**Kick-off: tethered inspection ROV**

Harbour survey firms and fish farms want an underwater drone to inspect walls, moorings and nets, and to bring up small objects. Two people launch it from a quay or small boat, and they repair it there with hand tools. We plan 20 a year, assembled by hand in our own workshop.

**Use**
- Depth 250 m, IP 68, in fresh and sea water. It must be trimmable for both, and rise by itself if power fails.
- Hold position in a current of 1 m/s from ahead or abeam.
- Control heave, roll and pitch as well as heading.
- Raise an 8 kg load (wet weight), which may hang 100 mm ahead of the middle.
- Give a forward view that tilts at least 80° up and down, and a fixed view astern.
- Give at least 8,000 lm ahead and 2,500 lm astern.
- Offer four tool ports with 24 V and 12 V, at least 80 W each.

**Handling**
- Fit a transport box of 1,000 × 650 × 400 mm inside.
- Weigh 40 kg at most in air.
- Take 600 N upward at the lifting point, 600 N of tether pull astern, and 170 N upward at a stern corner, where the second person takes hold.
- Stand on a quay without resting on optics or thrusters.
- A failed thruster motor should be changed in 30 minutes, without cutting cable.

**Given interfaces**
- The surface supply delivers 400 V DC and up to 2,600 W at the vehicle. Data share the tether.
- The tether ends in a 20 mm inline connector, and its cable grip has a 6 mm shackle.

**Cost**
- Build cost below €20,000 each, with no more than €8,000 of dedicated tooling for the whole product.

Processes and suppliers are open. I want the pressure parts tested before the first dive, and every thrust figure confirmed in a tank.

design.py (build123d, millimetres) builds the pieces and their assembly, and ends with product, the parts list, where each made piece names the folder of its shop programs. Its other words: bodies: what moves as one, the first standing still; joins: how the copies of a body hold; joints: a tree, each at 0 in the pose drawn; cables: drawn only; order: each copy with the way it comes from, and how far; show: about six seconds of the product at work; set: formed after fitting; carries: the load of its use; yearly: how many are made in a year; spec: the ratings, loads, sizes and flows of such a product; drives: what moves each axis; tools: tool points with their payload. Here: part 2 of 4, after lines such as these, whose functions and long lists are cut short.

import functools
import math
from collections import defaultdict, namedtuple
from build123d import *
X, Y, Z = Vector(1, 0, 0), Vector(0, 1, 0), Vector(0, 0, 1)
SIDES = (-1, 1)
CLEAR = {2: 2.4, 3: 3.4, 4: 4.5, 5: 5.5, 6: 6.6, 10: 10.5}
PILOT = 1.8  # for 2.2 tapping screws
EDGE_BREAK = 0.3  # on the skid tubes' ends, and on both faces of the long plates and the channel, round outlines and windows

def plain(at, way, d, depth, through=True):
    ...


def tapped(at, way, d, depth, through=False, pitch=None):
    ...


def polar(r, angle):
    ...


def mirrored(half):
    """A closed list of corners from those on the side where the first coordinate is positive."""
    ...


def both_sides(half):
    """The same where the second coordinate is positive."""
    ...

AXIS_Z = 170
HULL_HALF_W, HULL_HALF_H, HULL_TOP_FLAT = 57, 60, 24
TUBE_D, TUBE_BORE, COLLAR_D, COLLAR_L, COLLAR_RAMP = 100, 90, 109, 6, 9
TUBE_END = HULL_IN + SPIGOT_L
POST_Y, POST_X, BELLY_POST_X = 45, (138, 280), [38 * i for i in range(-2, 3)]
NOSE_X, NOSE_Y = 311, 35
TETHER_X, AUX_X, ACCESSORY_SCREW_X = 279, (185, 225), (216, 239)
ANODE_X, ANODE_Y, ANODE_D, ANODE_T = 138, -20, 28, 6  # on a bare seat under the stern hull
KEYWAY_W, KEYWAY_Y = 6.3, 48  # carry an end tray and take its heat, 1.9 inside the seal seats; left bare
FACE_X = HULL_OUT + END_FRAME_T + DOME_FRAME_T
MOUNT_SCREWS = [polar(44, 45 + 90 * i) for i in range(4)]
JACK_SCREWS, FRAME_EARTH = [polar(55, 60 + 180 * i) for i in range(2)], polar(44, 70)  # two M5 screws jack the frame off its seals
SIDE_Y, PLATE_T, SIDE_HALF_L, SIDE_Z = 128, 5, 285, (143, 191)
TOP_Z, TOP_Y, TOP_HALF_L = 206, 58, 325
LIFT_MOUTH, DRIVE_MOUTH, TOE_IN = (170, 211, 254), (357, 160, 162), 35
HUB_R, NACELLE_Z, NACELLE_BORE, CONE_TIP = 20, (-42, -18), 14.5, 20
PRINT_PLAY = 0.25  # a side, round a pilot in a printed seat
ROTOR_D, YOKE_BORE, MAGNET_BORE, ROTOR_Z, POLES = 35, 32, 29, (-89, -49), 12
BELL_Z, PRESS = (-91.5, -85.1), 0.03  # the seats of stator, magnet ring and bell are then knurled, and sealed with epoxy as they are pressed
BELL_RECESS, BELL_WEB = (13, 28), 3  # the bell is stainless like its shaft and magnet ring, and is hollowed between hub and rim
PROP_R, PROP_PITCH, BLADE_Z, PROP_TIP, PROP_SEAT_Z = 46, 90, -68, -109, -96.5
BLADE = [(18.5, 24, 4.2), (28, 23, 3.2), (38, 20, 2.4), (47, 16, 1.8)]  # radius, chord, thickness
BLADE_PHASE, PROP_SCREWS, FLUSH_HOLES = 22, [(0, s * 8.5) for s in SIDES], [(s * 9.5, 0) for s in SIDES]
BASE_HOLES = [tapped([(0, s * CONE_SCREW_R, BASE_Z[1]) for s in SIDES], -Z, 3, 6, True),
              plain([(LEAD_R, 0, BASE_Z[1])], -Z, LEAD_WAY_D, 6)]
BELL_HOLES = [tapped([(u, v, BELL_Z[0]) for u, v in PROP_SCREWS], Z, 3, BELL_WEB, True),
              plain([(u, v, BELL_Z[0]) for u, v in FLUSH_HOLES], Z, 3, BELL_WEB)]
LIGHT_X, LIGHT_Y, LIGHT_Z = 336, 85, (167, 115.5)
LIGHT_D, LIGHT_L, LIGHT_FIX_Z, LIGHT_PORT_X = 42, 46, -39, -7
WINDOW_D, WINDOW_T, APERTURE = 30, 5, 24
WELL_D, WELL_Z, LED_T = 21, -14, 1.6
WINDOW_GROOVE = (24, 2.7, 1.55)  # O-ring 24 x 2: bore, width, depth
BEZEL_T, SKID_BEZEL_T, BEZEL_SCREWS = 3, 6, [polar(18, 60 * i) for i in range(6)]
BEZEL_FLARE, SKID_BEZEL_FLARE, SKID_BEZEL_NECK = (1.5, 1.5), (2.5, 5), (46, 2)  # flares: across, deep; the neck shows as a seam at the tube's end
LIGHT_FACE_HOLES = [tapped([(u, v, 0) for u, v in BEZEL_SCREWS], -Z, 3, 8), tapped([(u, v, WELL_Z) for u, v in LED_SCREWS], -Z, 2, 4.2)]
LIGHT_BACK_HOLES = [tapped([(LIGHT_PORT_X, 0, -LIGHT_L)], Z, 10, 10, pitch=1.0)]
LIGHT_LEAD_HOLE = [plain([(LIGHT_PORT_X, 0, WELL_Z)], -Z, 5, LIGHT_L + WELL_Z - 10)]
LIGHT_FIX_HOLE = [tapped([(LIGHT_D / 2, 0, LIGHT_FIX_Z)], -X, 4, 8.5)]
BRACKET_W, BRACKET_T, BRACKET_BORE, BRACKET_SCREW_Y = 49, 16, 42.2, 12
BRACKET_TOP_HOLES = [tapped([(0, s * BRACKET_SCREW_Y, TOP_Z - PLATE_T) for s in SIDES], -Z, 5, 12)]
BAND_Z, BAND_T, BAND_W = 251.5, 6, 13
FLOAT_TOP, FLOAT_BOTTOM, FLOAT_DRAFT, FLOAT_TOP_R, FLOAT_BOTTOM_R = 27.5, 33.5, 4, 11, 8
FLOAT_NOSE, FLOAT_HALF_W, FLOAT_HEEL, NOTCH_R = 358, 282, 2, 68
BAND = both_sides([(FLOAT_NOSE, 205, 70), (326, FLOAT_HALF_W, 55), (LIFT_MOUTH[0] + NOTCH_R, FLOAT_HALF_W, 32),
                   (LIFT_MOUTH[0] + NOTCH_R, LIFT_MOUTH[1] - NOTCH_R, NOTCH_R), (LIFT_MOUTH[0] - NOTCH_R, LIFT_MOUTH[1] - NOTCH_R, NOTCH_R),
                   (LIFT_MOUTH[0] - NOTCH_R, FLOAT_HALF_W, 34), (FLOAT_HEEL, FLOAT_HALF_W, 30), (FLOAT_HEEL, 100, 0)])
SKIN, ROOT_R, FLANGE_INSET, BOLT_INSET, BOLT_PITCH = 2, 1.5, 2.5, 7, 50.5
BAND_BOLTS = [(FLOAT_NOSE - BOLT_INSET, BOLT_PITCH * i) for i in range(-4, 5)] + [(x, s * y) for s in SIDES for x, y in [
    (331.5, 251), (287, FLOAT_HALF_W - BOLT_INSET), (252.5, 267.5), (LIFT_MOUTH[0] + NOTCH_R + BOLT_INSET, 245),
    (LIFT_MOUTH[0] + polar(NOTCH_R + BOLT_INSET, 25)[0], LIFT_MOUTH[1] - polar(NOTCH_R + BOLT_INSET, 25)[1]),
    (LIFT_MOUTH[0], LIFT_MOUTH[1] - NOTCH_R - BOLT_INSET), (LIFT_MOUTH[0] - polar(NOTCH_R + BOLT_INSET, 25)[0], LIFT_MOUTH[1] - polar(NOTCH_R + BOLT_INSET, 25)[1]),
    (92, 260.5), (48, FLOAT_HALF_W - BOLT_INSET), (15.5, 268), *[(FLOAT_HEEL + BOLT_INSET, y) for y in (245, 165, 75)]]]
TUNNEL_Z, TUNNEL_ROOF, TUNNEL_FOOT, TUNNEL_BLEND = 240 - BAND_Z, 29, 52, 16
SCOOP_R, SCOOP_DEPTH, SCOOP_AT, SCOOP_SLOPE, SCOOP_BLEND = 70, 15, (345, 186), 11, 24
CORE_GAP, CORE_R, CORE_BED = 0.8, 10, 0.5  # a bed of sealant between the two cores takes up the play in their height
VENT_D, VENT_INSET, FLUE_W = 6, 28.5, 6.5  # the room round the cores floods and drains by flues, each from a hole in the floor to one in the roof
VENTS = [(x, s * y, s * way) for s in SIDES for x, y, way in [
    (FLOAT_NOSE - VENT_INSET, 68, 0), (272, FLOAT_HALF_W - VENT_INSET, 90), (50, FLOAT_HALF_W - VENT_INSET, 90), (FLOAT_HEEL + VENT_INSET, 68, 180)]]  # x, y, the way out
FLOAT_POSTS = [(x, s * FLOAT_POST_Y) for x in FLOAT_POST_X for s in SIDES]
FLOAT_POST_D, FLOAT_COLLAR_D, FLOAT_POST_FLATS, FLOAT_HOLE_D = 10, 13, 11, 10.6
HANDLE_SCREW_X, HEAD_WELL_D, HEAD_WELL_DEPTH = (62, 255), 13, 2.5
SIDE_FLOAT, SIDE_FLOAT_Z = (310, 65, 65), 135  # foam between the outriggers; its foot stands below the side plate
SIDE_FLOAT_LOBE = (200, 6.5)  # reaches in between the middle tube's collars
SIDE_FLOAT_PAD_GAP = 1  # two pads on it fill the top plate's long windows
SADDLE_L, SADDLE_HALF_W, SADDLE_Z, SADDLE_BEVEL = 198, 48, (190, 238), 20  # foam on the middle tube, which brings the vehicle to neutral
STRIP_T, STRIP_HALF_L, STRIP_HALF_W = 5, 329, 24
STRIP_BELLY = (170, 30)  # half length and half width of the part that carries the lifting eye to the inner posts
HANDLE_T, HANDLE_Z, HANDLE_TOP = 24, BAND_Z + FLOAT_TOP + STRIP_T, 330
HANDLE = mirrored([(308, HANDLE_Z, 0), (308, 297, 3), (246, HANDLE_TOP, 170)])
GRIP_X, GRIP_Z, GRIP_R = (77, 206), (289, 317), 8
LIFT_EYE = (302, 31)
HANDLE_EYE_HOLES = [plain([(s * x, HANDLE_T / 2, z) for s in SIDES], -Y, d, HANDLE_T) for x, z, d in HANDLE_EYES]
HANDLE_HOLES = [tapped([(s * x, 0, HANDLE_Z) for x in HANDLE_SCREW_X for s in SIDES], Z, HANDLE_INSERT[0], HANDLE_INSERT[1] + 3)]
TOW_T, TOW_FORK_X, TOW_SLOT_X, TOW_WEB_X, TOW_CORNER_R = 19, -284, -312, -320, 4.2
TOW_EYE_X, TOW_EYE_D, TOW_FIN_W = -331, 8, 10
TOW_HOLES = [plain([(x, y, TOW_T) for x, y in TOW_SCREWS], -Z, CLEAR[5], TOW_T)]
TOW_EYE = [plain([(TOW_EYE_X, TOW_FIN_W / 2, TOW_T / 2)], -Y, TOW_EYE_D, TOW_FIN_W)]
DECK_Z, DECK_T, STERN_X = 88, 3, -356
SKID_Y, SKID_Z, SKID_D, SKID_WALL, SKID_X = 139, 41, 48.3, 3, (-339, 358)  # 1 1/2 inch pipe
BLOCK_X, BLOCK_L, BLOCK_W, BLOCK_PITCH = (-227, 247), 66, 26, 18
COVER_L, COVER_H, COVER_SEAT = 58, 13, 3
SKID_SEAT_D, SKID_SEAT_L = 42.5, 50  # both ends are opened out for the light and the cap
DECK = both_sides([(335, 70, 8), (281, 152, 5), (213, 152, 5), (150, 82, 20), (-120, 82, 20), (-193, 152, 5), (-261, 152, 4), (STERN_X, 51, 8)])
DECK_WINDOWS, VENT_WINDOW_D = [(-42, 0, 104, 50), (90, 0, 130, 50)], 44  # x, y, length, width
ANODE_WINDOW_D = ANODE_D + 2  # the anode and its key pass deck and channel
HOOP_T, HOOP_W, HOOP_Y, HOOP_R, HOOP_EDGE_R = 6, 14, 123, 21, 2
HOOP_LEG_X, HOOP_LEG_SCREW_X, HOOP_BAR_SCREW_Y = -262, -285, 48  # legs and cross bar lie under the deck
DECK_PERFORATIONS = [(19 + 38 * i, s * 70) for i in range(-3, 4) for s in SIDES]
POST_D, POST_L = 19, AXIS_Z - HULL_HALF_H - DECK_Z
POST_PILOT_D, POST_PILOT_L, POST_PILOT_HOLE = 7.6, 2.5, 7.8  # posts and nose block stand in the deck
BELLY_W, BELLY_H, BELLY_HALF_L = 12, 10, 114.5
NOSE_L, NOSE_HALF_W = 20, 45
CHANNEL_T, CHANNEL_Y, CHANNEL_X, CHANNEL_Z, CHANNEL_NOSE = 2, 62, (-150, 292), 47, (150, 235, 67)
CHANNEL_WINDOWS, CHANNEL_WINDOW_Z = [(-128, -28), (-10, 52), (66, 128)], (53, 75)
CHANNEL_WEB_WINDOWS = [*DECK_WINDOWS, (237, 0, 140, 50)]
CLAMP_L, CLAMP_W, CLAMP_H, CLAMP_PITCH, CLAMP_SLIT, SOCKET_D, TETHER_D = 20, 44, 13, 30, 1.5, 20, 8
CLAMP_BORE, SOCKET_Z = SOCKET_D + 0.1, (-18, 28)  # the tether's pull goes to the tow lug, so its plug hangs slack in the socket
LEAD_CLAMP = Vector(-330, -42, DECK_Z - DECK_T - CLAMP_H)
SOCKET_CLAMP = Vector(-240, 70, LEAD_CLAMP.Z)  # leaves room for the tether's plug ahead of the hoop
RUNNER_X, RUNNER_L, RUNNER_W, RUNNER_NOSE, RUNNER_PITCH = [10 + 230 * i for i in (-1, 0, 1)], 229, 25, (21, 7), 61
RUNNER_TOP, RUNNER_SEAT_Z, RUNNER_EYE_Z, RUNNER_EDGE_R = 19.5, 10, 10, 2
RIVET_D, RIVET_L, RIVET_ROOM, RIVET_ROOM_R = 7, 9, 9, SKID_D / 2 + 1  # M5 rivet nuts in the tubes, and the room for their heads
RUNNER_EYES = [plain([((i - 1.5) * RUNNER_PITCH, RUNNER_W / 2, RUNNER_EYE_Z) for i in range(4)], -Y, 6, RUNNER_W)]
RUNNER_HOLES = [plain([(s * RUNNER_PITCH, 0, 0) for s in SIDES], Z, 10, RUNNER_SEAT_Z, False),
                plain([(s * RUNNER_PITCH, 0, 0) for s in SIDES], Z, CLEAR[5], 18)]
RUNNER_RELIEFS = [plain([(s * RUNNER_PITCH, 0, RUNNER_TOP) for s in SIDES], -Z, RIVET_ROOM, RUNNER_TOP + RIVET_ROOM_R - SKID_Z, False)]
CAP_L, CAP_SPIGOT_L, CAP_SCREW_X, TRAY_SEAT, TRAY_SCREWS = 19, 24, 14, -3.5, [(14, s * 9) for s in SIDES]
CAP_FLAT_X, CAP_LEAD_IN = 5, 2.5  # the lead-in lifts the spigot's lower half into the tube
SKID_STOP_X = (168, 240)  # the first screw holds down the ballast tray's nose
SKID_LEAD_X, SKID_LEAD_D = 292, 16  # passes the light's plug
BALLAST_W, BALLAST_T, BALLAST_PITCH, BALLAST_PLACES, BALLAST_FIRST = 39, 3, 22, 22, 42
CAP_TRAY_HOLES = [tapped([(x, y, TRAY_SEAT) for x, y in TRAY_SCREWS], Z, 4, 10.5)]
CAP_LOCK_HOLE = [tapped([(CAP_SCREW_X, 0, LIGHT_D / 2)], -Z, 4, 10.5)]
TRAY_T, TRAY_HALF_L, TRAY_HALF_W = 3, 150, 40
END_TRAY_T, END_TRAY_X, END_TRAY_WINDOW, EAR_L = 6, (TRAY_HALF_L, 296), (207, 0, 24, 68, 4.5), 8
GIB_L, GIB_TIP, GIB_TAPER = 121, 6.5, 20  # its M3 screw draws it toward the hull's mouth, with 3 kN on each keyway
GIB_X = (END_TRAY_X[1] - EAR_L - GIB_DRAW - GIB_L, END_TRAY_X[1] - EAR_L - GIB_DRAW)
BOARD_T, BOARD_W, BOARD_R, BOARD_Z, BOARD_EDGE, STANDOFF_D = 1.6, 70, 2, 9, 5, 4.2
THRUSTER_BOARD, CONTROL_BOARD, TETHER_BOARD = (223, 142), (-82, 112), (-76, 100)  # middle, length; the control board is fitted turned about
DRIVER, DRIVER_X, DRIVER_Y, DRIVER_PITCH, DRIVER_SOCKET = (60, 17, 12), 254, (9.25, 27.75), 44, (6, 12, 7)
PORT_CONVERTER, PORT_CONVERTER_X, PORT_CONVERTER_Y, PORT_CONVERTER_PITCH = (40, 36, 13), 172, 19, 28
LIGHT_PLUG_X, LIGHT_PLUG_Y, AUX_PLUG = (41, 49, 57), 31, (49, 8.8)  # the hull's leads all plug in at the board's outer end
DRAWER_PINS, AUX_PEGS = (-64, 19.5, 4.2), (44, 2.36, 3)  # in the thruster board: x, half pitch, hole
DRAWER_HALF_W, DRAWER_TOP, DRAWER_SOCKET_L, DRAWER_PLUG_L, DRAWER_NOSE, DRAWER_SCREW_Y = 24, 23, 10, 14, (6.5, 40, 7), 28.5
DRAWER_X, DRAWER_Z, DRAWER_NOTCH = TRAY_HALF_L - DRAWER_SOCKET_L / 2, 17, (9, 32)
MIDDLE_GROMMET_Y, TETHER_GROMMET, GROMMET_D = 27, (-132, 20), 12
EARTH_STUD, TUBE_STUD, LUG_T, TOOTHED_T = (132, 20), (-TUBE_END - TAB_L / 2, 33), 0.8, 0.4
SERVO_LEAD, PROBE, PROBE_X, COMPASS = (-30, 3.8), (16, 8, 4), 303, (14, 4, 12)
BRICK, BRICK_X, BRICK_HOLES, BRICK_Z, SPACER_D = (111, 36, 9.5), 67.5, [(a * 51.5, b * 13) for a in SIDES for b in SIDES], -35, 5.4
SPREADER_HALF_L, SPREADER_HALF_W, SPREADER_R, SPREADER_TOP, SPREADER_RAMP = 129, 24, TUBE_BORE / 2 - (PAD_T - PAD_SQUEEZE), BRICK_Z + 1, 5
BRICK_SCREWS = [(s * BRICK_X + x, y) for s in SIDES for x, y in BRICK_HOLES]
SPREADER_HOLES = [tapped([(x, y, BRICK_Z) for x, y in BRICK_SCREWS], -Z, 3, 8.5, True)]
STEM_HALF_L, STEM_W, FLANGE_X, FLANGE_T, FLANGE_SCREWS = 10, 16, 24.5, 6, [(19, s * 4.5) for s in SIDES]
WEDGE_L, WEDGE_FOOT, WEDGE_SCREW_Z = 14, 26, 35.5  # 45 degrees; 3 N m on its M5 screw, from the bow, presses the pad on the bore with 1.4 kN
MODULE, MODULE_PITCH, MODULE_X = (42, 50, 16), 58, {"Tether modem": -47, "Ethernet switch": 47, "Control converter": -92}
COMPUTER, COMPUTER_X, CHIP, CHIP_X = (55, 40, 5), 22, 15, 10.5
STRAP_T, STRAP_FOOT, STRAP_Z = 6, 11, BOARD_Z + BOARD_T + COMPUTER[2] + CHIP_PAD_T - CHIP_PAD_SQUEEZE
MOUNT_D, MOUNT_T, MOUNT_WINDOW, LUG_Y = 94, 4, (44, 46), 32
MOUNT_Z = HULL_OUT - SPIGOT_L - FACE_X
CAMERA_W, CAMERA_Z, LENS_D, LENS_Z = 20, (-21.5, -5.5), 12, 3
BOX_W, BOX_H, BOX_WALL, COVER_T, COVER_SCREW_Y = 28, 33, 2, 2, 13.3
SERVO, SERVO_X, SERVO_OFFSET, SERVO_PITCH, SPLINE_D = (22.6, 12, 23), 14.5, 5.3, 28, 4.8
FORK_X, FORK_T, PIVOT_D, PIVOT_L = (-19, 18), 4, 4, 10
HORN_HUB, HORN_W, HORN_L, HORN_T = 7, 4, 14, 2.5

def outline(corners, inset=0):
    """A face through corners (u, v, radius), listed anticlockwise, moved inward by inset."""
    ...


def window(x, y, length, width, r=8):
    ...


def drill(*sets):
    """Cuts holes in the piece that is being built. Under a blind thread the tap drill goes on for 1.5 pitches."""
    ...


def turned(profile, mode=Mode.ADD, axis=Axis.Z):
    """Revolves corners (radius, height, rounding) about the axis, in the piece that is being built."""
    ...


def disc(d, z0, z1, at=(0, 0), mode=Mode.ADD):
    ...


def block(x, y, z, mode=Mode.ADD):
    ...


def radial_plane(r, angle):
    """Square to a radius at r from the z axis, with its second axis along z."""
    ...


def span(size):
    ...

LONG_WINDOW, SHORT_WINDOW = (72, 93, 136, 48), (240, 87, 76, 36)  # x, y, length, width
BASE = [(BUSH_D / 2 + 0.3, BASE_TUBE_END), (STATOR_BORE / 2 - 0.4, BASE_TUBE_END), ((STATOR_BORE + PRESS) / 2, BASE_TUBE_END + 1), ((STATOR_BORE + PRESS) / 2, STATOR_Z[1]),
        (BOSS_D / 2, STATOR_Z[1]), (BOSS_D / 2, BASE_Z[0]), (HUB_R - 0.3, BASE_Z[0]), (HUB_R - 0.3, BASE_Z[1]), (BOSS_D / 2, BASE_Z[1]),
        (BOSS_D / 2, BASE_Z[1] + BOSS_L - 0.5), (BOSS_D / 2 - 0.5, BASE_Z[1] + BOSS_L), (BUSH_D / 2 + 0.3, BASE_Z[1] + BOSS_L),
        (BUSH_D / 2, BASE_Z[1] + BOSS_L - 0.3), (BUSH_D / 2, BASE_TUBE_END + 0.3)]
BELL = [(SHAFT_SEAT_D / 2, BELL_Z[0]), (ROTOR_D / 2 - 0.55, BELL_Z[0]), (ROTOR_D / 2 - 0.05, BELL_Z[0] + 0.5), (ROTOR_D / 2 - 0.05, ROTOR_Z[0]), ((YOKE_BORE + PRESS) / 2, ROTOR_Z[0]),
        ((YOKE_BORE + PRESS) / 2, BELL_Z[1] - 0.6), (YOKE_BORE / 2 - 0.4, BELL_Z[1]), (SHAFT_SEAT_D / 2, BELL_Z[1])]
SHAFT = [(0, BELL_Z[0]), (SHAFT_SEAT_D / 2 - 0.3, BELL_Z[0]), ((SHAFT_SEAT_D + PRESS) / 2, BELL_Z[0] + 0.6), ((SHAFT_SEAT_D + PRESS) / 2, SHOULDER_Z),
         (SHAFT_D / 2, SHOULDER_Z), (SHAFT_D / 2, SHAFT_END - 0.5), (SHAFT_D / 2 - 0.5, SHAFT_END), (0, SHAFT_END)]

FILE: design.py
def make_motor_base():
    with BuildPart() as base:
        turned(BASE)
        drill(*BASE_HOLES)
    return base.part


def make_rotor_bell():
    with BuildPart() as bell:
        turned(BELL)
        with BuildSketch(Plane.XY.offset(BELL_Z[0] + BELL_WEB)):
            Circle(BELL_RECESS[1] / 2)
            Circle(BELL_RECESS[0] / 2, mode=Mode.SUBTRACT)
        extrude(amount=BELL_Z[1] - BELL_Z[0], mode=Mode.SUBTRACT)
        drill(*BELL_HOLES)
    return bell.part


def make_rotor_shaft():
    with BuildPart() as shaft:
        turned(SHAFT)
    return shaft.part


def propeller(hand):
    with BuildPart() as prop:
        for k in range(3):
            for r, chord, thick in BLADE:
                with BuildSketch(radial_plane(r, 120 * k + BLADE_PHASE)):
                    with Locations((0, BLADE_Z)):
                        Ellipse(chord / 2, thick / 2, rotation=hand * math.degrees(math.atan(PROP_PITCH / (2 * math.pi * r))))
            loft()
        disc(2 * PROP_R, PROP_TIP, 0, mode=Mode.INTERSECT)
        turned([(0, PROP_TIP), (HUB_R, -95, 12), (HUB_R, ROTOR_Z[1]), (0, ROTOR_Z[1])])
        r = ROTOR_D / 2 + 0.2
        turned([(0, BELL_Z[0]), (r, BELL_Z[0]), (r, ROTOR_Z[1] - 0.5), (r + 0.5, ROTOR_Z[1]), (0, ROTOR_Z[1])], Mode.SUBTRACT)
        drill(plain([(u, v, BELL_Z[0]) for u, v in PROP_SCREWS], -Z, CLEAR[3], 10), plain([(u, v, PROP_SEAT_Z) for u, v in PROP_SCREWS], -Z, 6.4, 25),
              plain([(u, v, BELL_Z[0]) for u, v in FLUSH_HOLES], -Z, 3, 25))
    return prop.part


def make_right_propeller():
    return propeller(1)


def make_left_propeller():
    return propeller(-1)


# ======== Lights ========
LIGHT_BODY = [(0, -LIGHT_L), (LIGHT_D / 2 - 1, -LIGHT_L), (LIGHT_D / 2, 1 - LIGHT_L), (LIGHT_D / 2, 0), (WINDOW_D / 2 + 0.5, 0), (WINDOW_D / 2 + 0.2, -0.3),
              (WINDOW_D / 2 + 0.2, -WINDOW_T), (WELL_D / 2, -WINDOW_T), (WELL_D / 2, WELL_Z), (0, WELL_Z)]


def make_light_body():
    with BuildPart() as body:
        turned(LIGHT_BODY)
        with BuildSketch(Plane.XY.offset(-WINDOW_T)):
            Circle(WINDOW_GROOVE[0] / 2 + WINDOW_GROOVE[1])
            Circle(WINDOW_GROOVE[0] / 2, mode=Mode.SUBTRACT)
        extrude(amount=-WINDOW_GROOVE[2], mode=Mode.SUBTRACT)
        drill(*LIGHT_FACE_HOLES, *LIGHT_BACK_HOLES, *LIGHT_LEAD_HOLE, *LIGHT_FIX_HOLE)
    return body.part


def bezel_profile(d, t, flare, heel):
    return [(APERTURE / 2, 0), *heel, (d / 2, t - 0.5), (d / 2 - 0.5, t), (APERTURE / 2 + flare[0], t), (APERTURE / 2, t - flare[1])]


BEZEL = bezel_profile(LIGHT_D, BEZEL_T, BEZEL_FLARE, [(LIGHT_D / 2, 0)])
SKID_BEZEL = bezel_profile(SKID_D, SKID_BEZEL_T, SKID_BEZEL_FLARE, [(SKID_BEZEL_NECK[0] / 2, 0), (SKID_BEZEL_NECK[0] / 2, SKID_BEZEL_NECK[1]), (SKID_D / 2, SKID_BEZEL_NECK[1])])
BEZEL_HOLES = [plain([(u, v, BEZEL_T) for u, v in BEZEL_SCREWS], -Z, CLEAR[3], BEZEL_T)]
SKID_BEZEL_HOLES = [plain([(u, v, SKID_BEZEL_T) for u, v in BEZEL_SCREWS], -Z, 6, SKID_BEZEL_T - BEZEL_T, False), *BEZEL_HOLES]


def make_bezel():
    with BuildPart() as bezel:
        turned(BEZEL)
        drill(*BEZEL_HOLES)
    return bezel.part


def make_skid_bezel():
    with BuildPart() as bezel:
        turned(SKID_BEZEL)
        drill(*SKID_BEZEL_HOLES)
    return bezel.part


def bracket_outline(heights):
    w, low = BRACKET_W / 2, min(heights) - BRACKET_W / 2
    return mirrored([(w, low, w - 4), (w, TOP_Z - PLATE_T)])


def bracket_side_holes(heights):
    return [plain([(0, BRACKET_W / 2, z) for z in heights], -Y, CLEAR[4], 5)]


def light_bracket(heights):
    with BuildPart() as bracket:
        with BuildSketch(Plane.YZ):
            add(outline(bracket_outline(heights)))
            with Locations([(0, z) for z in heights]):
                Circle(BRACKET_BORE / 2, mode=Mode.SUBTRACT)
        extrude(amount=BRACKET_T / 2, both=True)
        chamfer([e for e in bracket.edges().filter_by(GeomType.CIRCLE) if abs(e.radius - BRACKET_BORE / 2) < 0.01], 0.5)
        drill(*BRACKET_TOP_HOLES, *bracket_side_holes(heights))
    return bracket.part


def make_bow_light_bracket():
    return light_bracket(LIGHT_Z)


def make_stern_light_bracket():
    return light_bracket(LIGHT_Z[:1])


# ======== Floats and handle ========
def scoop(side, inset):
    """The slanting hollow over a drive duct."""
    c, s = polar(1, TOE_IN)
    level, rise = polar(1, SCOOP_SLOPE)
    way = Vector(c * level, -side * s * level, rise)
    middle = Vector(SCOOP_AT[0], side * SCOOP_AT[1], SCOOP_DEPTH - FLOAT_BOTTOM - SCOOP_R / level)
    return Solid.make_cylinder(SCOOP_R + inset, 260, Plane(middle - way * 110, z_dir=way, x_dir=Vector(s, side * c, 0)))


@functools.cache
def float_body(up, inset):
    """The upper (up = 1) or lower (-1) half of a float as a solid; inset 0 is its outside, SKIN its inside."""
    high, edge_r = (FLOAT_TOP, FLOAT_TOP_R) if up > 0 else (FLOAT_BOTTOM, FLOAT_BOTTOM_R)
    with BuildPart() as half:
        root = BAND_W + inset
        loft([outline(BAND, root), Pos(0, 0, up * (high - inset)) * outline(BAND, root + (high - inset) * math.tan(math.radians(FLOAT_DRAFT)))], ruled=True)
        if up < 0:
            floor, lean = inset - high, inset * 0.4
            with BuildPart(mode=Mode.PRIVATE) as slab:
                section = mirrored([(TUNNEL_ROOF + lean, TUNNEL_Z + inset, TUNNEL_BLEND + inset), (TUNNEL_FOOT + lean, floor, TUNNEL_BLEND - inset), (330, floor), (330, 30)])
                extrude(Plane.YZ.offset(-20) * outline(section), FLOAT_NOSE + 50)
                add([scoop(s, inset) for s in SIDES], mode=Mode.SUBTRACT)
                fillet([e for e in slab.edges().filter_by(GeomType.ELLIPSE) if e.bounding_box().size.Z < 0.01], SCOOP_BLEND - inset)
            add(slab.part, mode=Mode.INTERSECT)
        walls = {e for f in half.faces() if min(up * v.Z for v in f.vertices()) < 0.01 for e in f.edges()}
        fillet([e for e in walls if min(up * v.Z for v in e.vertices()) > 1], edge_r - inset)
    return half.part


def shell_holes(up):
    """For the band's bolts, the vents or drains, the posts and, in the roof, the heads of the handle's screws."""
    outer, roof = (FLOAT_TOP, FLOAT_TOP) if up > 0 else (-FLOAT_BOTTOM, TUNNEL_Z)
    return [plain([(x, y, up * SKIN) for x, y in BAND_BOLTS], -up * Z, CLEAR[3], SKIN), plain([(x, y, outer) for x, y, _ in VENTS], -up * Z, VENT_D, SKIN),
            plain([(x, y, roof) for x, y in FLOAT_POSTS], -up * Z, FLOAT_HOLE_D, SKIN), plain([(x, 0, roof) for x in HANDLE_SCREW_X if up > 0], -Z, HEAD_WELL_D, SKIN)]


def float_shell(up):
    with BuildPart() as shell:
        extrude(outline(BAND, FLANGE_INSET), SKIN, dir=up * Z)
        add(float_body(up, 0))
        flange = [f for f in shell.faces().filter_by(Plane.XY) if abs(f.center().Z - up * SKIN) < 0.01][0]
        fillet(flange.inner_wires()[0].edges(), ROOT_R)
        add(float_body(up, SKIN), mode=Mode.SUBTRACT)
        drill(*[holes for holes in shell_holes(up) if holes.at])
    return shell.part


def make_upper_float_shell():
    return float_shell(1)


def make_lower_float_shell():
    return float_shell(-1)


def core_inset(high):
    return BAND_W + SKIN + CORE_GAP + round((high - SKIN - CORE_R) * math.tan(math.radians(FLOAT_DRAFT)), 1)


CORE_ROOF, CORE_FLANK, CORE_FOOT = (31.5, TUNNEL_Z + SKIN + 1), 20.5, 59  # over the hull: half width and height of the roof, run of the 45 degree flanks, half width of the step below them
CORE_END_INSET, CORE_END_W = 22, 124  # the ends stand back from the shell's blend round the tunnel
CORE_SCOOPS = [(-32, 39, -14.5), (-58, 46, -21), (-80, 58, -27)]  # start, half width and floor of each step over a drive duct
CORE_WELLS = [plain([(x, 0, FLOAT_TOP - SKIN) for x in HANDLE_SCREW_X], -Z, HEAD_WELL_D, HEAD_WELL_DEPTH, False)]


def core_scoop(side, start, half):
    return Pos(SCOOP_AT[0], side * SCOOP_AT[1]) * Rot(0, 0, -side * TOE_IN) * window((start + 70) / 2, 0, 70 - start, 2 * half, 12)


def core_ends():
    return [window(x, 0, 2 * CORE_END_INSET, CORE_END_W, 4.2) for x in (FLOAT_HEEL, FLOAT_NOSE)]


def flues():
    return [Location((x, y), way) * window(BAND_W / 2, 0, BAND_W + FLUE_W, FLUE_W, FLUE_W / 2) for x, y, way in VENTS]


def core_span(up):
    """From the seam to the core's inner and outer face."""
    return (CORE_BED, FLOAT_TOP - SKIN) if up > 0 else (0, FLOAT_BOTTOM - SKIN)


def core_holes(up):
    low, high = core_span(up)
    return [plain([(x, y, up * low) for x, y in FLOAT_POSTS], up * Z, FLOAT_HOLE_D, high - low)]


def float_core(up):
    low, high = core_span(up)
    with BuildPart() as core:
        extrude(Pos(0, 0, up * low) * outline(BAND, core_inset(high + SKIN)), high - low, dir=up * Z)
        fillet(core.edges().group_by(Axis.Z)[-1 if up > 0 else 0], CORE_R)
        extrude(flues(), high, dir=up * Z, mode=Mode.SUBTRACT)
        if up > 0:
            drill(*CORE_WELLS)
        else:
            y, z = CORE_ROOF
            tunnel = mirrored([(CORE_FOOT, -high), (CORE_FOOT, z - CORE_FLANK), (y + CORE_FLANK, z - CORE_FLANK), (y, z)])
            extrude(Plane.YZ * outline(tunnel), FLOAT_NOSE, dir=X, mode=Mode.SUBTRACT)
            extrude(core_ends(), high, dir=-Z, mode=Mode.SUBTRACT)
            for start, half, floor in CORE_SCOOPS:
                extrude([Pos(0, 0, floor) * core_scoop(s, start, half) for s in SIDES], high, dir=-Z, mode=Mode.SUBTRACT)
        drill(*core_holes(up))
    return core.part


def make_upper_float_core():
    return float_core(1)


def make_lower_float_core():
    return float_core(-1)


def side_float_pads():
    x, y, *size = LONG_WINDOW
    return [window(s * x, y - (SIDE_Y - PLATE_T - SIDE_FLOAT[1] / 2), *(a - 2 * SIDE_FLOAT_PAD_GAP for a in size)) for s in SIDES]


def make_side_float():
    with BuildPart() as foam:
        (x, y), (u, v) = (size / 2 for size in SIDE_FLOAT[:2]), SIDE_FLOAT_LOBE
        extrude(outline(mirrored([(u / 2, -y - v, 6), (u / 2 + v, -y, 12), (x, -y, 6), (x, y, 6)])), SIDE_FLOAT[2])
        extrude(side_float_pads(), TOP_Z - SIDE_FLOAT_Z, dir=Z)
    return foam.part


def make_saddle_float():
    with BuildPart() as foam:
        w, (foot, top) = SADDLE_HALF_W, SADDLE_Z
        with BuildSketch(Plane.YZ):
            add(outline(mirrored([(w, foot), (w, top - SADDLE_BEVEL), (w - SADDLE_BEVEL, top)])))
            with Locations((0, AXIS_Z)):
                Circle(TUBE_D / 2, mode=Mode.SUBTRACT)
        extrude(amount=SADDLE_L / 2, both=True)
    return foam.part


BAND_INNER, BAND_REBATE, REBATE_DEPTH, BAND_EDGE_R = BAND_W - 1.3, FLANGE_INSET - 0.5, 1.8, 2
BAND_HOLES = [plain([(x, y, 0) for x, y in BAND_BOLTS], Z, CLEAR[3], BAND_T)]


def make_float_band():
    with BuildPart() as band:
        extrude(outline(BAND), BAND_T)
        fillet(band.edges().group_by(Axis.Z)[-1], BAND_EDGE_R)
        extrude(outline(BAND, BAND_INNER), BAND_T, mode=Mode.SUBTRACT)
        extrude(outline(BAND, BAND_REBATE), REBATE_DEPTH, mode=Mode.SUBTRACT)
        drill(*BAND_HOLES)
    return band.part


FLOAT_POST_L = BAND_Z + FLOAT_TOP - AXIS_Z - HULL_HALF_H
FLOAT_COLLAR_L = BAND_Z + TUNNEL_Z - AXIS_Z - HULL_HALF_H
FLOAT_POST = [(0, 0), (FLOAT_COLLAR_D / 2, 0), (FLOAT_COLLAR_D / 2, FLOAT_COLLAR_L), (FLOAT_POST_D / 2, FLOAT_COLLAR_L),
              (FLOAT_POST_D / 2, FLOAT_POST_L - 3), (FLOAT_POST_D / 2 - 1, FLOAT_POST_L), (0, FLOAT_POST_L)]
FLOAT_POST_HOLES = [tapped([(0, 0, 0)], Z, 5, 10), tapped([(0, 0, FLOAT_POST_L)], -Z, 5, 12.5)]
FLATS_L, STUD_OUT = 6, 8


def make_float_post():
    """Screwed down on a stud before the float is lowered over it."""
    with BuildPart() as post:
        turned(FLOAT_POST)
        for s in SIDES:
            block(span(FLOAT_COLLAR_D), sorted((s * FLOAT_POST_FLATS / 2, s * FLOAT_COLLAR_D)), (0, FLATS_L), Mode.SUBTRACT)
        drill(*FLOAT_POST_HOLES)
    return post.part


def make_handle_strip():
    with BuildPart() as strip:
        with BuildSketch():
            x, y = STRIP_BELLY
            add(outline(both_sides([(STRIP_HALF_L, STRIP_HALF_W, 5), (x + 30, STRIP_HALF_W, 50), (x, y, 50), (-x, y, 50), (-x - 30, STRIP_HALF_W, 50), (-STRIP_HALF_L, STRIP_HALF_W, 5)])))
            with Locations([(s * x, y) for s in SIDES for x, y in FLOAT_POSTS]):
                Circle(CLEAR[5] / 2, mode=Mode.SUBTRACT)
            with Locations([(s * x, 0) for s in SIDES for x in HANDLE_SCREW_X]):
                Circle(CLEAR[6] / 2, mode=Mode.SUBTRACT)
        extrude(amount=STRIP_T)
    return strip.part


def grips():
    return [window(s * sum(GRIP_X) / 2, sum(GRIP_Z) / 2, GRIP_X[1] - GRIP_X[0], GRIP_Z[1] - GRIP_Z[0], GRIP_R) for s in SIDES]


def make_handle():
    with BuildPart() as handle:
        with BuildSketch(Plane.XZ):
            add(outline(HANDLE))
            add(grips(), mode=Mode.SUBTRACT)
        extrude(amount=HANDLE_T / 2, both=True)
        chamfer([e for f in handle.faces().filter_by(Axis.Y) for e in f.edges()], 1)
        drill(plain([(0, HANDLE_T / 2, LIFT_EYE[0])], -Y, LIFT_EYE[1], HANDLE_T), *HANDLE_EYE_HOLES, *HANDLE_HOLES)
    return handle.part


TOW_NOSE_X = TOW_EYE_X - TOW_T / 2
TOW_LUG = both_sides([(TOW_SLOT_X, HANDLE_T / 2 + 0.5, TOW_CORNER_R), (TOW_FORK_X, HANDLE_T / 2 + 0.5, 2), (TOW_FORK_X, STRIP_HALF_W, 4),
                      (TOW_WEB_X, STRIP_HALF_W, 10), (TOW_WEB_X, TOW_FIN_W / 2, TOW_CORNER_R), (TOW_NOSE_X, TOW_FIN_W / 2)])


def make_tow_lug():
    with BuildPart() as lug:
        extrude(outline(TOW_LUG), TOW_T)
        side = outline([(TOW_NOSE_X, 0, TOW_T / 2), (TOW_FORK_X, 0), (TOW_FORK_X, TOW_T), (TOW_NOSE_X, TOW_T, TOW_T / 2)])
        extrude(Plane.XZ * side, STRIP_HALF_W, both=True, mode=Mode.INTERSECT)
        drill(*TOW_HOLES, *TOW_EYE)
    return lug.part


# ======== Deck and skids ========
DECK_POSTS = [(s * x, t * POST_Y) for s in SIDES for x in POST_X for t in SIDES]
BELLY_POSTS = [(x, t * POST_Y) for t in SIDES for x in BELLY_POST_X]
NOSE_SCREWS = [(NOSE_X, s * NOSE_Y) for s in SIDES]

HOOP_SCREWS = [(x, s * y) for x, y in ((HOOP_LEG_SCREW_X, HOOP_Y - HOOP_W / 2), (STERN_X + HOOP_W / 2, HOOP_BAR_SCREW_Y)) for s in SIDES]
HOOP_HOLES = [tapped([(x, y, HOOP_T) for x, y in HOOP_SCREWS], -Z, 4, HOOP_T, True)]
BLOCK_SCREWS = [i * BLOCK_PITCH for i in (-1, 0, 1)]
CLAMP_SCREWS = [(p.X, p.Y + s * CLAMP_PITCH / 2) for p in (LEAD_CLAMP, SOCKET_CLAMP) for s in SIDES]


def make_deck():
    with BuildPart() as deck:
        with BuildSketch():
            add(outline(DECK))
            add([window(*w) for w in DECK_WINDOWS], mode=Mode.SUBTRACT)
            with Locations(DECK_POSTS + BELLY_POSTS + NOSE_SCREWS):
                Circle(POST_PILOT_HOLE / 2, mode=Mode.SUBTRACT)
            with Locations(CLAMP_SCREWS + [(x + u, s * SKID_Y) for x in BLOCK_X for u in BLOCK_SCREWS for s in SIDES]):
                Circle(CLEAR[5] / 2, mode=Mode.SUBTRACT)
            with Locations(HOOP_SCREWS):
                Circle(CLEAR[4] / 2, mode=Mode.SUBTRACT)
            with Locations((-ANODE_X, -ANODE_Y)):
                Circle(ANODE_WINDOW_D / 2, mode=Mode.SUBTRACT)
            with Locations((TETHER_X, 0)):
                Circle(VENT_WINDOW_D / 2, mode=Mode.SUBTRACT)
            with Locations(DECK_PERFORATIONS):
                Circle(5, mode=Mode.SUBTRACT)
            with Locations([(s * x, 0) for s in SIDES for x in AUX_X]):
                Circle(16, mode=Mode.SUBTRACT)
        extrude(amount=DECK_T)
    return deck.part


HOOP = both_sides([(STERN_X + HOOP_W, HOOP_Y - HOOP_W, HOOP_R - HOOP_W), (HOOP_LEG_X, HOOP_Y - HOOP_W, 5), (HOOP_LEG_X, HOOP_Y, 5), (STERN_X, HOOP_Y, HOOP_R)])


def make_stern_hoop():
    """Bumper and hand hold: a flat frame with rounded edges."""
    with BuildPart() as hoop:
        extrude(outline(HOOP), HOOP_T)
        fillet([e for f in hoop.faces().filter_by(Axis.Z) for e in f.edges()], HOOP_EDGE_R)
        drill(*HOOP_HOLES)
    return hoop.part


def channel_flange():
    """One flange from the side, with z = 0 at the deck's underside."""
    top = DECK_Z - DECK_T
    low, nose = CHANNEL_Z - top, CHANNEL_NOSE[2] - top
    z0, z1 = (z - top for z in CHANNEL_WINDOW_Z)
    face = outline([(CHANNEL_X[0], 0), (CHANNEL_X[0], low + 14, 3), (CHANNEL_X[0] + 12, low, 3), (CHANNEL_NOSE[0], low, 10), (CHANNEL_NOSE[1], nose, 10), (CHANNEL_X[1], nose, 3), (CHANNEL_X[1], 0)])
    for a, b in CHANNEL_WINDOWS:
        face -= outline([(a + 6, z0, 2), (b - 6, z0, 2), (b, z0 + 7, 2), (b, z1 - 7, 2), (b - 6, z1, 2), (a + 6, z1, 2), (a, z1 - 7, 2), (a, z0 + 7, 2)])
    return face


CHANNEL_SCREWS = [p for p in DECK_POSTS + BELLY_POSTS if p[0] > CHANNEL_X[0]]


def make_accessory_channel():
    with BuildPart() as channel:
        t = CHANNEL_T
        extrude(Plane.YZ.offset(CHANNEL_X[0]) * outline(mirrored([(CHANNEL_Y - t, -t, t), (CHANNEL_Y - t, -50), (CHANNEL_Y, -50), (CHANNEL_Y, 0, 2 * t)])), CHANNEL_X[1] - CHANNEL_X[0], dir=X)
        extrude(Plane.XZ * channel_flange(), CHANNEL_Y, both=True, mode=Mode.INTERSECT)
        extrude([window(*w) for w in CHANNEL_WEB_WINDOWS], t, dir=-Z, mode=Mode.SUBTRACT)
        extrude(window(-ANODE_X - ANODE_WINDOW_D / 2, -ANODE_Y, 2 * ANODE_WINDOW_D, ANODE_WINDOW_D, ANODE_WINDOW_D / 2), t, dir=-Z, mode=Mode.SUBTRACT)
        drill(plain([(x, y, 0) for x, y in CHANNEL_SCREWS], -Z, CLEAR[5], t))
    return channel.part


POST = [(CLEAR[5] / 2, -POST_PILOT_L), (POST_PILOT_D / 2 - 0.4, -POST_PILOT_L), (POST_PILOT_D / 2, 0.4 - POST_PILOT_L), (POST_PILOT_D / 2, 0),
        (POST_D / 2, 0), (POST_D / 2, POST_L - 0.5), (POST_D / 2 - 0.5, POST_L), (CLEAR[5] / 2, POST_L)]


def make_deck_post():
    with BuildPart() as post:
        turned(POST)
    return post.part


BELLY_HOLES = [tapped([(x, 0, 0) for x in BELLY_POST_X], Z, 5, BELLY_H, True)]


def make_belly_bar():
    with BuildPart() as bar:
        block(span(2 * BELLY_HALF_L), span(BELLY_W), (0, BELLY_H))
        drill(*BELLY_HOLES)
    return bar.part


NOSE_HOLES = [plain([(0, s * NOSE_Y, POST_L) for s in SIDES], -Z, CLEAR[5], POST_L + POST_PILOT_L)]


def make_nose_block():
    with BuildPart() as nose:
        extrude(window(0, 0, NOSE_L, 2 * NOSE_HALF_W, 3), POST_L)
        for s in SIDES:
            disc(POST_PILOT_D, -POST_PILOT_L, 0, (0, s * NOSE_Y))
        chamfer(nose.edges().group_by(Axis.Z)[0], 0.4)
        drill(*NOSE_HOLES)
    return nose.part


def tube_room(z):
    add(Solid.make_cylinder(SKID_D / 2, 300, Plane((-150, 0, z), z_dir=X)), mode=Mode.SUBTRACT)


BLOCK_TOP, BLOCK_FOOT = DECK_Z - DECK_T - SKID_Z, 21.5
BLOCK_HOLES = [plain([(x, 0, BLOCK_TOP) for x in BLOCK_SCREWS], -Z, CLEAR[5], BLOCK_TOP - BLOCK_FOOT)]
BLOCK_RELIEFS = [plain([(x, 0, BLOCK_FOOT) for x in BLOCK_SCREWS], Z, RIVET_ROOM, RIVET_ROOM_R - BLOCK_FOOT, False)]


def make_skid_block():
    """About the skid's axis."""
    with BuildPart() as saddle:
        extrude(Plane.XY.offset(BLOCK_FOOT) * window(0, 0, BLOCK_L, BLOCK_W, 5), BLOCK_TOP - BLOCK_FOOT)
        tube_room(0)
        drill(*BLOCK_HOLES, *BLOCK_RELIEFS)
    return saddle.part


COVER_HOLES = [plain([(x, 0, COVER_H) for x in BLOCK_SCREWS], -Z, 10.5, COVER_H - COVER_SEAT, False), plain([(x, 0, COVER_SEAT) for x in BLOCK_SCREWS], -Z, CLEAR[5], COVER_SEAT)]


def make_block_cover():
    with BuildPart() as cover:
        with BuildSketch(Plane.XZ):
            with BuildLine():
                Polyline((-COVER_L / 2, 2), (-COVER_L / 2, 0), (COVER_L / 2, 0), (COVER_L / 2, 2))
                ThreePointArc((COVER_L / 2, 2), (0, COVER_H), (-COVER_L / 2, 2))
            make_face()
        extrude(amount=BLOCK_W / 2, both=True)
        drill(*COVER_HOLES)
    return cover.part


RIVETS = {1: [x + u for x in BLOCK_X for u in BLOCK_SCREWS], -1: [x + s * RUNNER_PITCH for x in RUNNER_X for s in SIDES]}  # above, below


def skid_holes(inboard):
    r, wall = SKID_D / 2, SKID_WALL + 1
    return [*[plain([(x, 0, 0)], -s * X, SKID_SEAT_D, SKID_SEAT_L, False) for s, x in zip(SIDES, SKID_X)],
            *[plain([(x, 0, up * r) for x in xs], -up * Z, RIVET_D, wall) for up, xs in RIVETS.items()],
            plain([(SKID_X[0] + CAP_SCREW_X, 0, r)], -Z, CLEAR[4], wall), plain([(SKID_LEAD_X, 0, r)], -Z, SKID_LEAD_D, wall + 1),
            plain([(SKID_X[1] + LIGHT_FIX_Z, inboard * r, 0)], -inboard * Y, CLEAR[4], wall),
            tapped([(x, inboard * r, 0) for x in SKID_STOP_X], -inboard * Y, 3, wall, True)]


def skid_tube(inboard):
    with BuildPart() as tube:
        with BuildSketch(Plane.YZ.offset(SKID_X[0])):
            Circle(SKID_D / 2)
            Circle(SKID_D / 2 - SKID_WALL, mode=Mode.SUBTRACT)
        extrude(amount=SKID_X[1] - SKID_X[0])
        chamfer([f.outer_wire().edge() for f in tube.faces().filter_by(Axis.X)], EDGE_BREAK)
        drill(*skid_holes(inboard))
    return tube.part


def make_port_skid_tube():
    return skid_tube(-1)


def make_starboard_skid_tube():
    return skid_tube(1)


CAP_WAIST = [(LIGHT_D / 2, CAP_FLAT_X - CAP_LEAD_IN), (LIGHT_D / 2 - CAP_LEAD_IN, CAP_FLAT_X), (LIGHT_D / 2 - CAP_LEAD_IN, CAP_FLAT_X + 2), (LIGHT_D / 2, CAP_FLAT_X + 2 + CAP_LEAD_IN)]
CAP = [(0, -CAP_L), (SKID_D / 2 + 0.5, -CAP_L, 4), (SKID_D / 2 + 0.5, 0), (LIGHT_D / 2, 0), *CAP_WAIST, (LIGHT_D / 2, CAP_SPIGOT_L - 1), (LIGHT_D / 2 - 1, CAP_SPIGOT_L), (0, CAP_SPIGOT_L)]
CAP_DRAIN = [plain([(-CAP_L, 0, -14)], X, 6, CAP_L + CAP_FLAT_X)]  # floods the skid


def make_skid_cap():
    with BuildPart() as cap:
        turned(CAP, axis=Axis.X)
        block((CAP_FLAT_X, CAP_SPIGOT_L), span(SKID_D), (-SKID_D, TRAY_SEAT), Mode.SUBTRACT)
        drill(*CAP_TRAY_HOLES, *CAP_LOCK_HOLE, *CAP_DRAIN)
    return cap.part


BALLAST_X = [BALLAST_FIRST + BALLAST_PITCH * i for i in range(BALLAST_PLACES)]


def make_ballast_tray():
    with BuildPart() as tray:
        with BuildSketch():
            end = BALLAST_X[-1] + 16
            add(outline(both_sides([(end, 10, 2), (end - 8, BALLAST_W / 2, 4), (CAP_FLAT_X + 1, BALLAST_W / 2, 2)])))
            with Locations([(x, 0) for x in BALLAST_X]):
                Circle(CLEAR[10] / 2, mode=Mode.SUBTRACT)
            with Locations(TRAY_SCREWS):
                Circle(CLEAR[4] / 2, mode=Mode.SUBTRACT)
        extrude(amount=BALLAST_T)
    return tray.part


RUNNER = mirrored([(RUNNER_L / 2 - RUNNER_NOSE[0], 0, 12), (RUNNER_L / 2, RUNNER_NOSE[1], 3), (RUNNER_L / 2, RUNNER_TOP)])


def make_runner():
    with BuildPart() as runner:
        extrude(Plane.XZ * outline(RUNNER), RUNNER_W / 2, both=True)
        fillet([e for f in runner.faces().filter_by(Axis.Y) for e in f.edges()], RUNNER_EDGE_R)
        tube_room(SKID_Z)
        drill(*RUNNER_EYES, *RUNNER_HOLES, *RUNNER_RELIEFS)
    return runner.part


CLAMP_HOLES = [plain([(0, s * CLAMP_PITCH / 2, CLAMP_H) for s in SIDES], -Z, CLEAR[5], 2 * CLAMP_H)]


def make_tether_clamp():
    with BuildPart() as clamp:
        extrude(Plane.YZ * window(0, 0, CLAMP_W, 2 * CLAMP_H, 1.5), CLAMP_L / 2, both=True)
        block(span(CLAMP_L), (0, CLAMP_W), span(CLAMP_SLIT), Mode.SUBTRACT)
        drill(plain([(-CLAMP_L / 2, 0, 0)], X, CLAMP_BORE, CLAMP_L), *CLAMP_HOLES)
    return clamp.part


# ======== Electronics and cameras ========
def board_holes(length):
    return [(a * (length / 2 - BOARD_EDGE), b * (BOARD_W / 2 - BOARD_EDGE)) for a in SIDES for b in SIDES]


def board_screws(board, facing=1):
    return [(facing * board[0] + u, v) for u, v in board_holes(board[1])]


STANDOFFS = board_screws(CONTROL_BOARD, -1) + board_screws(TETHER_BOARD)
MODULE_SCREWS = [(x, s * MODULE_PITCH / 2) for x in MODULE_X.values() for s in SIDES]
DRAWER_SCREWS = [(end * DRAWER_X, s * DRAWER_SCREW_Y) for end in SIDES for s in SIDES]
EARTH_STUDS = [(end * EARTH_STUD[0], end * EARTH_STUD[1]) for end in SIDES]
GROMMETS = [TETHER_GROMMET] + [(0, s * MIDDLE_GROMMET_Y) for s in SIDES]
TRAY_HOLES = [tapped([(x, y, 0) for x, y in MODULE_SCREWS + DRAWER_SCREWS + EARTH_STUDS + [TUBE_STUD]], -Z, 3, TRAY_T, True),
              plain([(x, y, 0) for x, y in STANDOFFS], -Z, STANDOFF_D, TRAY_T), plain([(x, y, 0) for x, y in BRICK_SCREWS], -Z, SPACER_D, TRAY_T)]


def make_electronics_tray():
    """Its two ears run in the bow hull's keyways and stop on the middle tube's end."""
    with BuildPart() as tray:
        with BuildSketch():
            stop, ear = TUBE_END, KEYWAY_Y - 0.3
            add(outline(both_sides([(TRAY_HALF_L, ear, 3), (stop, ear, 0.5), (stop, TRAY_HALF_W, 2), (-TRAY_HALF_L, TRAY_HALF_W, 4)])))
            RectangleRounded(2 * (FLANGE_X - STRAP_FOOT) - 1, STEM_W + 0.6, 0.5, mode=Mode.SUBTRACT)
            add([window(end * TRAY_HALF_L, 0, 2 * DRAWER_NOTCH[0], DRAWER_NOTCH[1], 2) for end in SIDES], mode=Mode.SUBTRACT)
            with Locations([(s * x, y) for s in SIDES for x, y in FLANGE_SCREWS]):
                Circle(CLEAR[3] / 2, mode=Mode.SUBTRACT)
            with Locations(GROMMETS):
                Circle(GROMMET_D / 2, mode=Mode.SUBTRACT)
        extrude(amount=-TRAY_T)
        drill(*TRAY_HOLES)
    return tray.part


SPREADER = both_sides([(SPREADER_HALF_L, 16, 2), (SPREADER_HALF_L - 8, SPREADER_HALF_W, 4), (8 - SPREADER_HALF_L, SPREADER_HALF_W, 4), (-SPREADER_HALF_L, 16, 2)])


def brick_seats():
    return [window(s * BRICK_X, 0, BRICK[0] + 0.4, BRICK[1] + 0.4, 4.2) for s in SIDES]


def make_heat_spreader():
    with BuildPart() as spreader:
        extrude(Plane.XY.offset(SPREADER_TOP) * outline(SPREADER), SPREADER_R, dir=-Z)
        x = SPREADER_HALF_L
        turned([(0, -x), (SPREADER_R, -x), (SPREADER_R, x), (0, x)], Mode.INTERSECT, Axis.X)
        extrude(Plane.XZ * outline(mirrored([(x - SPREADER_RAMP, -SPREADER_R), (x, SPREADER_RAMP - SPREADER_R), (x, 0)])), SPREADER_R, both=True, mode=Mode.INTERSECT)
        extrude([Pos(0, 0, BRICK_Z) * seat for seat in brick_seats()], SPREADER_TOP - BRICK_Z, mode=Mode.SUBTRACT)
        drill(*SPREADER_HOLES)
    return spreader.part


POST_FLANGE = [(STEM_HALF_L, SPREADER_TOP), (STEM_HALF_L, -TRAY_T - FLANGE_T, 2.5), (FLANGE_X, -TRAY_T - FLANGE_T), (FLANGE_X, -TRAY_T), (STEM_HALF_L, -TRAY_T, 2.5)]
RAMP_L = 17
FLANGE_HOLES = [tapped([(s * x, y, -TRAY_T) for s in SIDES for x, y in FLANGE_SCREWS], -Z, 3, FLANGE_T, True)]
CLAMP_POST_THREAD = [tapped([(-STEM_HALF_L, 0, WEDGE_SCREW_Z)], X, 5, 13.5, True)]
WEDGE = [(STEM_HALF_L, WEDGE_FOOT), (WEDGE_L, WEDGE_FOOT), (WEDGE_L, TUBE_BORE / 2), (0, TUBE_BORE / 2), (0, WEDGE_FOOT + STEM_HALF_L)]
WEDGE_HOLE = [plain([(WEDGE_L, 0, WEDGE_SCREW_Z)], -X, 7, WEDGE_L)]


def make_clamp_post():
    """Stands on the spreader and carries the tray; the wedge climbs its ramp."""
    with BuildPart() as post:
        top = WEDGE_FOOT + RAMP_L
        with BuildSketch(Plane.XZ):
            add(outline([*POST_FLANGE, (STEM_HALF_L, WEDGE_FOOT), (STEM_HALF_L - RAMP_L, top), (-STEM_HALF_L, top), *mirrored(POST_FLANGE)[len(POST_FLANGE):]]))
        extrude(amount=STEM_W / 2, both=True)
        drill(*FLANGE_HOLES, *CLAMP_POST_THREAD)
    return post.part


def make_clamp_wedge():
    with BuildPart() as wedge:
        extrude(Plane.XZ * outline(WEDGE), STEM_W / 2, both=True)
        turned([(0, 0), (TUBE_BORE / 2, 0), (TUBE_BORE / 2, WEDGE_L), (0, WEDGE_L)], Mode.INTERSECT, Axis.X)
        drill(*WEDGE_HOLE)
    return wedge.part


CHIP_AT = -CONTROL_BOARD[0] - COMPUTER_X - CHIP_X
STRAP_HOLES = [plain([(x, y, STRAP_Z + STRAP_T) for x, y in FLANGE_SCREWS], -Z, CLEAR[3], STRAP_Z + STRAP_T)]


def make_heat_strap():
    """Leads the computer's heat to the clamp post."""
    with BuildPart() as strap:
        heel, tip = FLANGE_X - STRAP_FOOT, CHIP_AT + CHIP / 2 + 1
        with BuildSketch(Plane.XZ):
            add(outline([(heel, 0), (FLANGE_X, 0), (FLANGE_X, STRAP_Z, 4.5), (tip, STRAP_Z), (tip, STRAP_Z + STRAP_T), (heel, STRAP_Z + STRAP_T)]))
        extrude(amount=STEM_W / 2, both=True)
        drill(*STRAP_HOLES)
    return strap.part


def gib_edge(x):
    return KEYWAY_Y - GIB_TIP - (GIB_X[1] - x) / GIB_TAPER


GIB_SCREW_Y = KEYWAY_Y - GIB_TIP / 2
DRIVERS = [(DRIVER_X, s * y) for s in SIDES for y in DRIVER_Y]
PORT_CONVERTERS = [(PORT_CONVERTER_X, s * PORT_CONVERTER_Y) for s in SIDES]
END_TRAY_SCREWS = [(x + s * pitch / 2, y) for units, pitch in ((DRIVERS, DRIVER_PITCH), (PORT_CONVERTERS, PORT_CONVERTER_PITCH)) for x, y in units for s in SIDES]
END_TRAY_HOLES = [plain([(x, y, END_TRAY_T / 2) for x, y in points], -Z, d, END_TRAY_T) for points, d in ((END_TRAY_SCREWS, CLEAR[3]), (board_screws(THRUSTER_BOARD), STANDOFF_D))]
END_TRAY_EDGE_HOLES = [plain([(END_TRAY_X[1], GIB_SCREW_Y, 0)], -X, CLEAR[3], EAR_L), tapped([(END_TRAY_X[1], EARTH_STUD[1], 0)], -X, 3, 7)]
GIB_HOLE = [tapped([(GIB_X[1], GIB_SCREW_Y, 0)], -X, 3, 17.5)]


def make_end_tray():
    """Carries four motor controllers and two port converters, and leads their heat into the keyways."""
    with BuildPart() as tray:
        inner, outer = END_TRAY_X
        with BuildSketch():
            add(outline([(inner, -KEYWAY_Y, 3), (outer, -KEYWAY_Y, 1), (outer, KEYWAY_Y - 0.2, 0.5), (outer - EAR_L, KEYWAY_Y - 0.2, 0.5),
                         (outer - EAR_L, gib_edge(outer - EAR_L), 1.5), (inner, gib_edge(inner), 3)]))
            add(window(*END_TRAY_WINDOW), mode=Mode.SUBTRACT)
        extrude(amount=END_TRAY_T / 2, both=True)
        drill(*END_TRAY_HOLES, *END_TRAY_EDGE_HOLES)
    return tray.part


def make_tray_gib():
    with BuildPart() as gib:
        heel, tip = GIB_X
        extrude(outline([(heel, gib_edge(heel), 1), (tip, gib_edge(tip), 1), (tip, KEYWAY_Y, 1), (heel, KEYWAY_Y, 3)]), END_TRAY_T / 2, both=True)
        drill(*GIB_HOLE)
    return gib.part


def bare_board(length, *holes):
    with BuildPart() as board:
        with BuildSketch():
            RectangleRounded(length, BOARD_W, BOARD_R)
            with Locations(board_holes(length)):
                Circle(1.6, mode=Mode.SUBTRACT)
        extrude(amount=BOARD_T)
        drill(*holes)
    return board.part


def make_thruster_board():
    sockets = ((DRAWER_PINS, [0]), (AUX_PEGS, [s * AUX_PLUG[1] for s in SIDES]))
    return bare_board(THRUSTER_BOARD[1], *[plain([(x, y + s * pitch, 0) for y in middles for s in SIDES], Z, d, BOARD_T) for (x, pitch, d), middles in sockets])


def make_control_board():
    return bare_board(CONTROL_BOARD[1])


def make_tether_board():
    return bare_board(TETHER_BOARD[1])


# The camera pieces have their origin at the dome's centre, z out of the hull, y up.
LUG_Z = END_TRAY_X[1] + 0.3 - FACE_X


def mount_plate():
    """The ring that is screwed to an end frame's spigot; its two lugs shut the end tray in."""
    disc(MOUNT_D, MOUNT_Z - MOUNT_T, MOUNT_Z)
    extrude(Plane.XY.offset(MOUNT_Z) * window(0, 0, *MOUNT_WINDOW, 4), -MOUNT_T, mode=Mode.SUBTRACT)
    for s in SIDES:
        block((s * LUG_Y - 6, s * LUG_Y + 6), (-5, 0), (LUG_Z, MOUNT_Z - MOUNT_T))
    drill(plain([(u, v, MOUNT_Z) for u, v in MOUNT_SCREWS], -Z, CLEAR[3], MOUNT_T), plain([(*FRAME_EARTH, MOUNT_Z)], -Z, 12, MOUNT_T))


def camera_box():
    block(span(BOX_W), span(BOX_H), (CAMERA_Z[0], CAMERA_Z[1] + BOX_WALL))
    block(span(CAMERA_W + 0.4), span(CAMERA_W + 0.4), CAMERA_Z, Mode.SUBTRACT)
    disc(LENS_D + 0.6, CAMERA_Z[1], 0, mode=Mode.SUBTRACT)
    drill(plain([(0, s * COVER_SCREW_Y, CAMERA_Z[0]) for s in SIDES], Z, PILOT, 7))


SERVO_SCREW_Z = [s * SERVO_PITCH / 2 - SERVO_OFFSET for s in SIDES]


def make_gimbal_base():
    with BuildPart() as base:
        mount_plate()
        for x, tip in zip(FORK_X, (13, 8)):
            extrude(Plane.YZ.offset(x) * outline(mirrored([(MOUNT_WINDOW[1] / 2 + 4, MOUNT_Z), (10, -20, 10), (10, tip, 6)])), FORK_T)
            extrude(Plane.XY.offset(MOUNT_Z) * window(x + FORK_T / 2 + math.copysign(2, x), 0, FORK_T + 4, MOUNT_WINDOW[1] + 4, 1), -MOUNT_T)
        extrude(Plane.YZ.offset(FORK_X[0]) * window(0, -SERVO_OFFSET, SERVO[1] + 0.4, SERVO[0] + 0.4, 0), FORK_T, mode=Mode.SUBTRACT)
        drill(plain([(FORK_X[0], 0, z) for z in SERVO_SCREW_Z], X, PILOT, FORK_T), plain([(FORK_X[1], 0, 0)], X, PIVOT_D + 2.3, FORK_T), plain([(*SERVO_LEAD, MOUNT_Z)], -Z, 6, MOUNT_T))
    return base.part


def horn(play=0):
    """The outline of the servo's one-armed horn, which keys it to the gimbal body."""
    with BuildSketch() as arm:
        Circle(HORN_HUB / 2 + play)
        with Locations((0, -HORN_L / 2)):
            SlotCenterToCenter(HORN_L, HORN_W + 2 * play, rotation=90)
    return arm.sketch


def make_gimbal_body():
    with BuildPart() as body:
        camera_box()
        for x in (-BOX_W / 2, BOX_W / 2 - FORK_T):
            extrude(Plane.YZ.offset(x) * outline(mirrored([(9, CAMERA_Z[1]), (6, 6, 6)])), FORK_T)
        extrude(Plane.YZ.offset(-BOX_W / 2) * horn(PRINT_PLAY), HORN_T, dir=X, mode=Mode.SUBTRACT)
        drill(plain([(-BOX_W / 2, 0, 0)], X, CLEAR[2], FORK_T), plain([(BOX_W / 2, 0, 0)], -X, 4, FORK_T))  # for an M3 heat-set insert
    return body.part


def make_stern_camera_mount():
    with BuildPart() as mount:
        mount_plate()
        for s in SIDES:
            extrude(Plane.XZ * outline([(s * u, v) for u, v in ((22, MOUNT_Z), (27, MOUNT_Z), (BOX_W / 2, -8), (BOX_W / 2 - 2, -8), (BOX_W / 2 - 2, -16), (BOX_W / 2 + 1, -19))]), 9, both=True)
        camera_box()
    return mount.part


def make_camera_cover():
    with BuildPart() as cover:
        with BuildSketch(Plane.XY.offset(CAMERA_Z[0])):
            RectangleRounded(BOX_W, BOX_H, 2)
            Circle(4, mode=Mode.SUBTRACT)
            with Locations([(0, s * COVER_SCREW_Y) for s in SIDES]):
                Circle(CLEAR[2] / 2, mode=Mode.SUBTRACT)
        extrude(amount=-COVER_T)
    return cover.part


# ======== Bought parts ========
def hexagon(across, z0, z1, mode=Mode.ADD):
    extrude(Plane.XY.offset(z0) * outline([polar(across / math.sqrt(3), 60 * i) for i in range(6)]), z1 - z0, mode=mode)


def shank(d, length):
    return [(0, -length), (0.38 * d, -length), (d / 2, 0.12 * d - length), (d / 2, 0)]
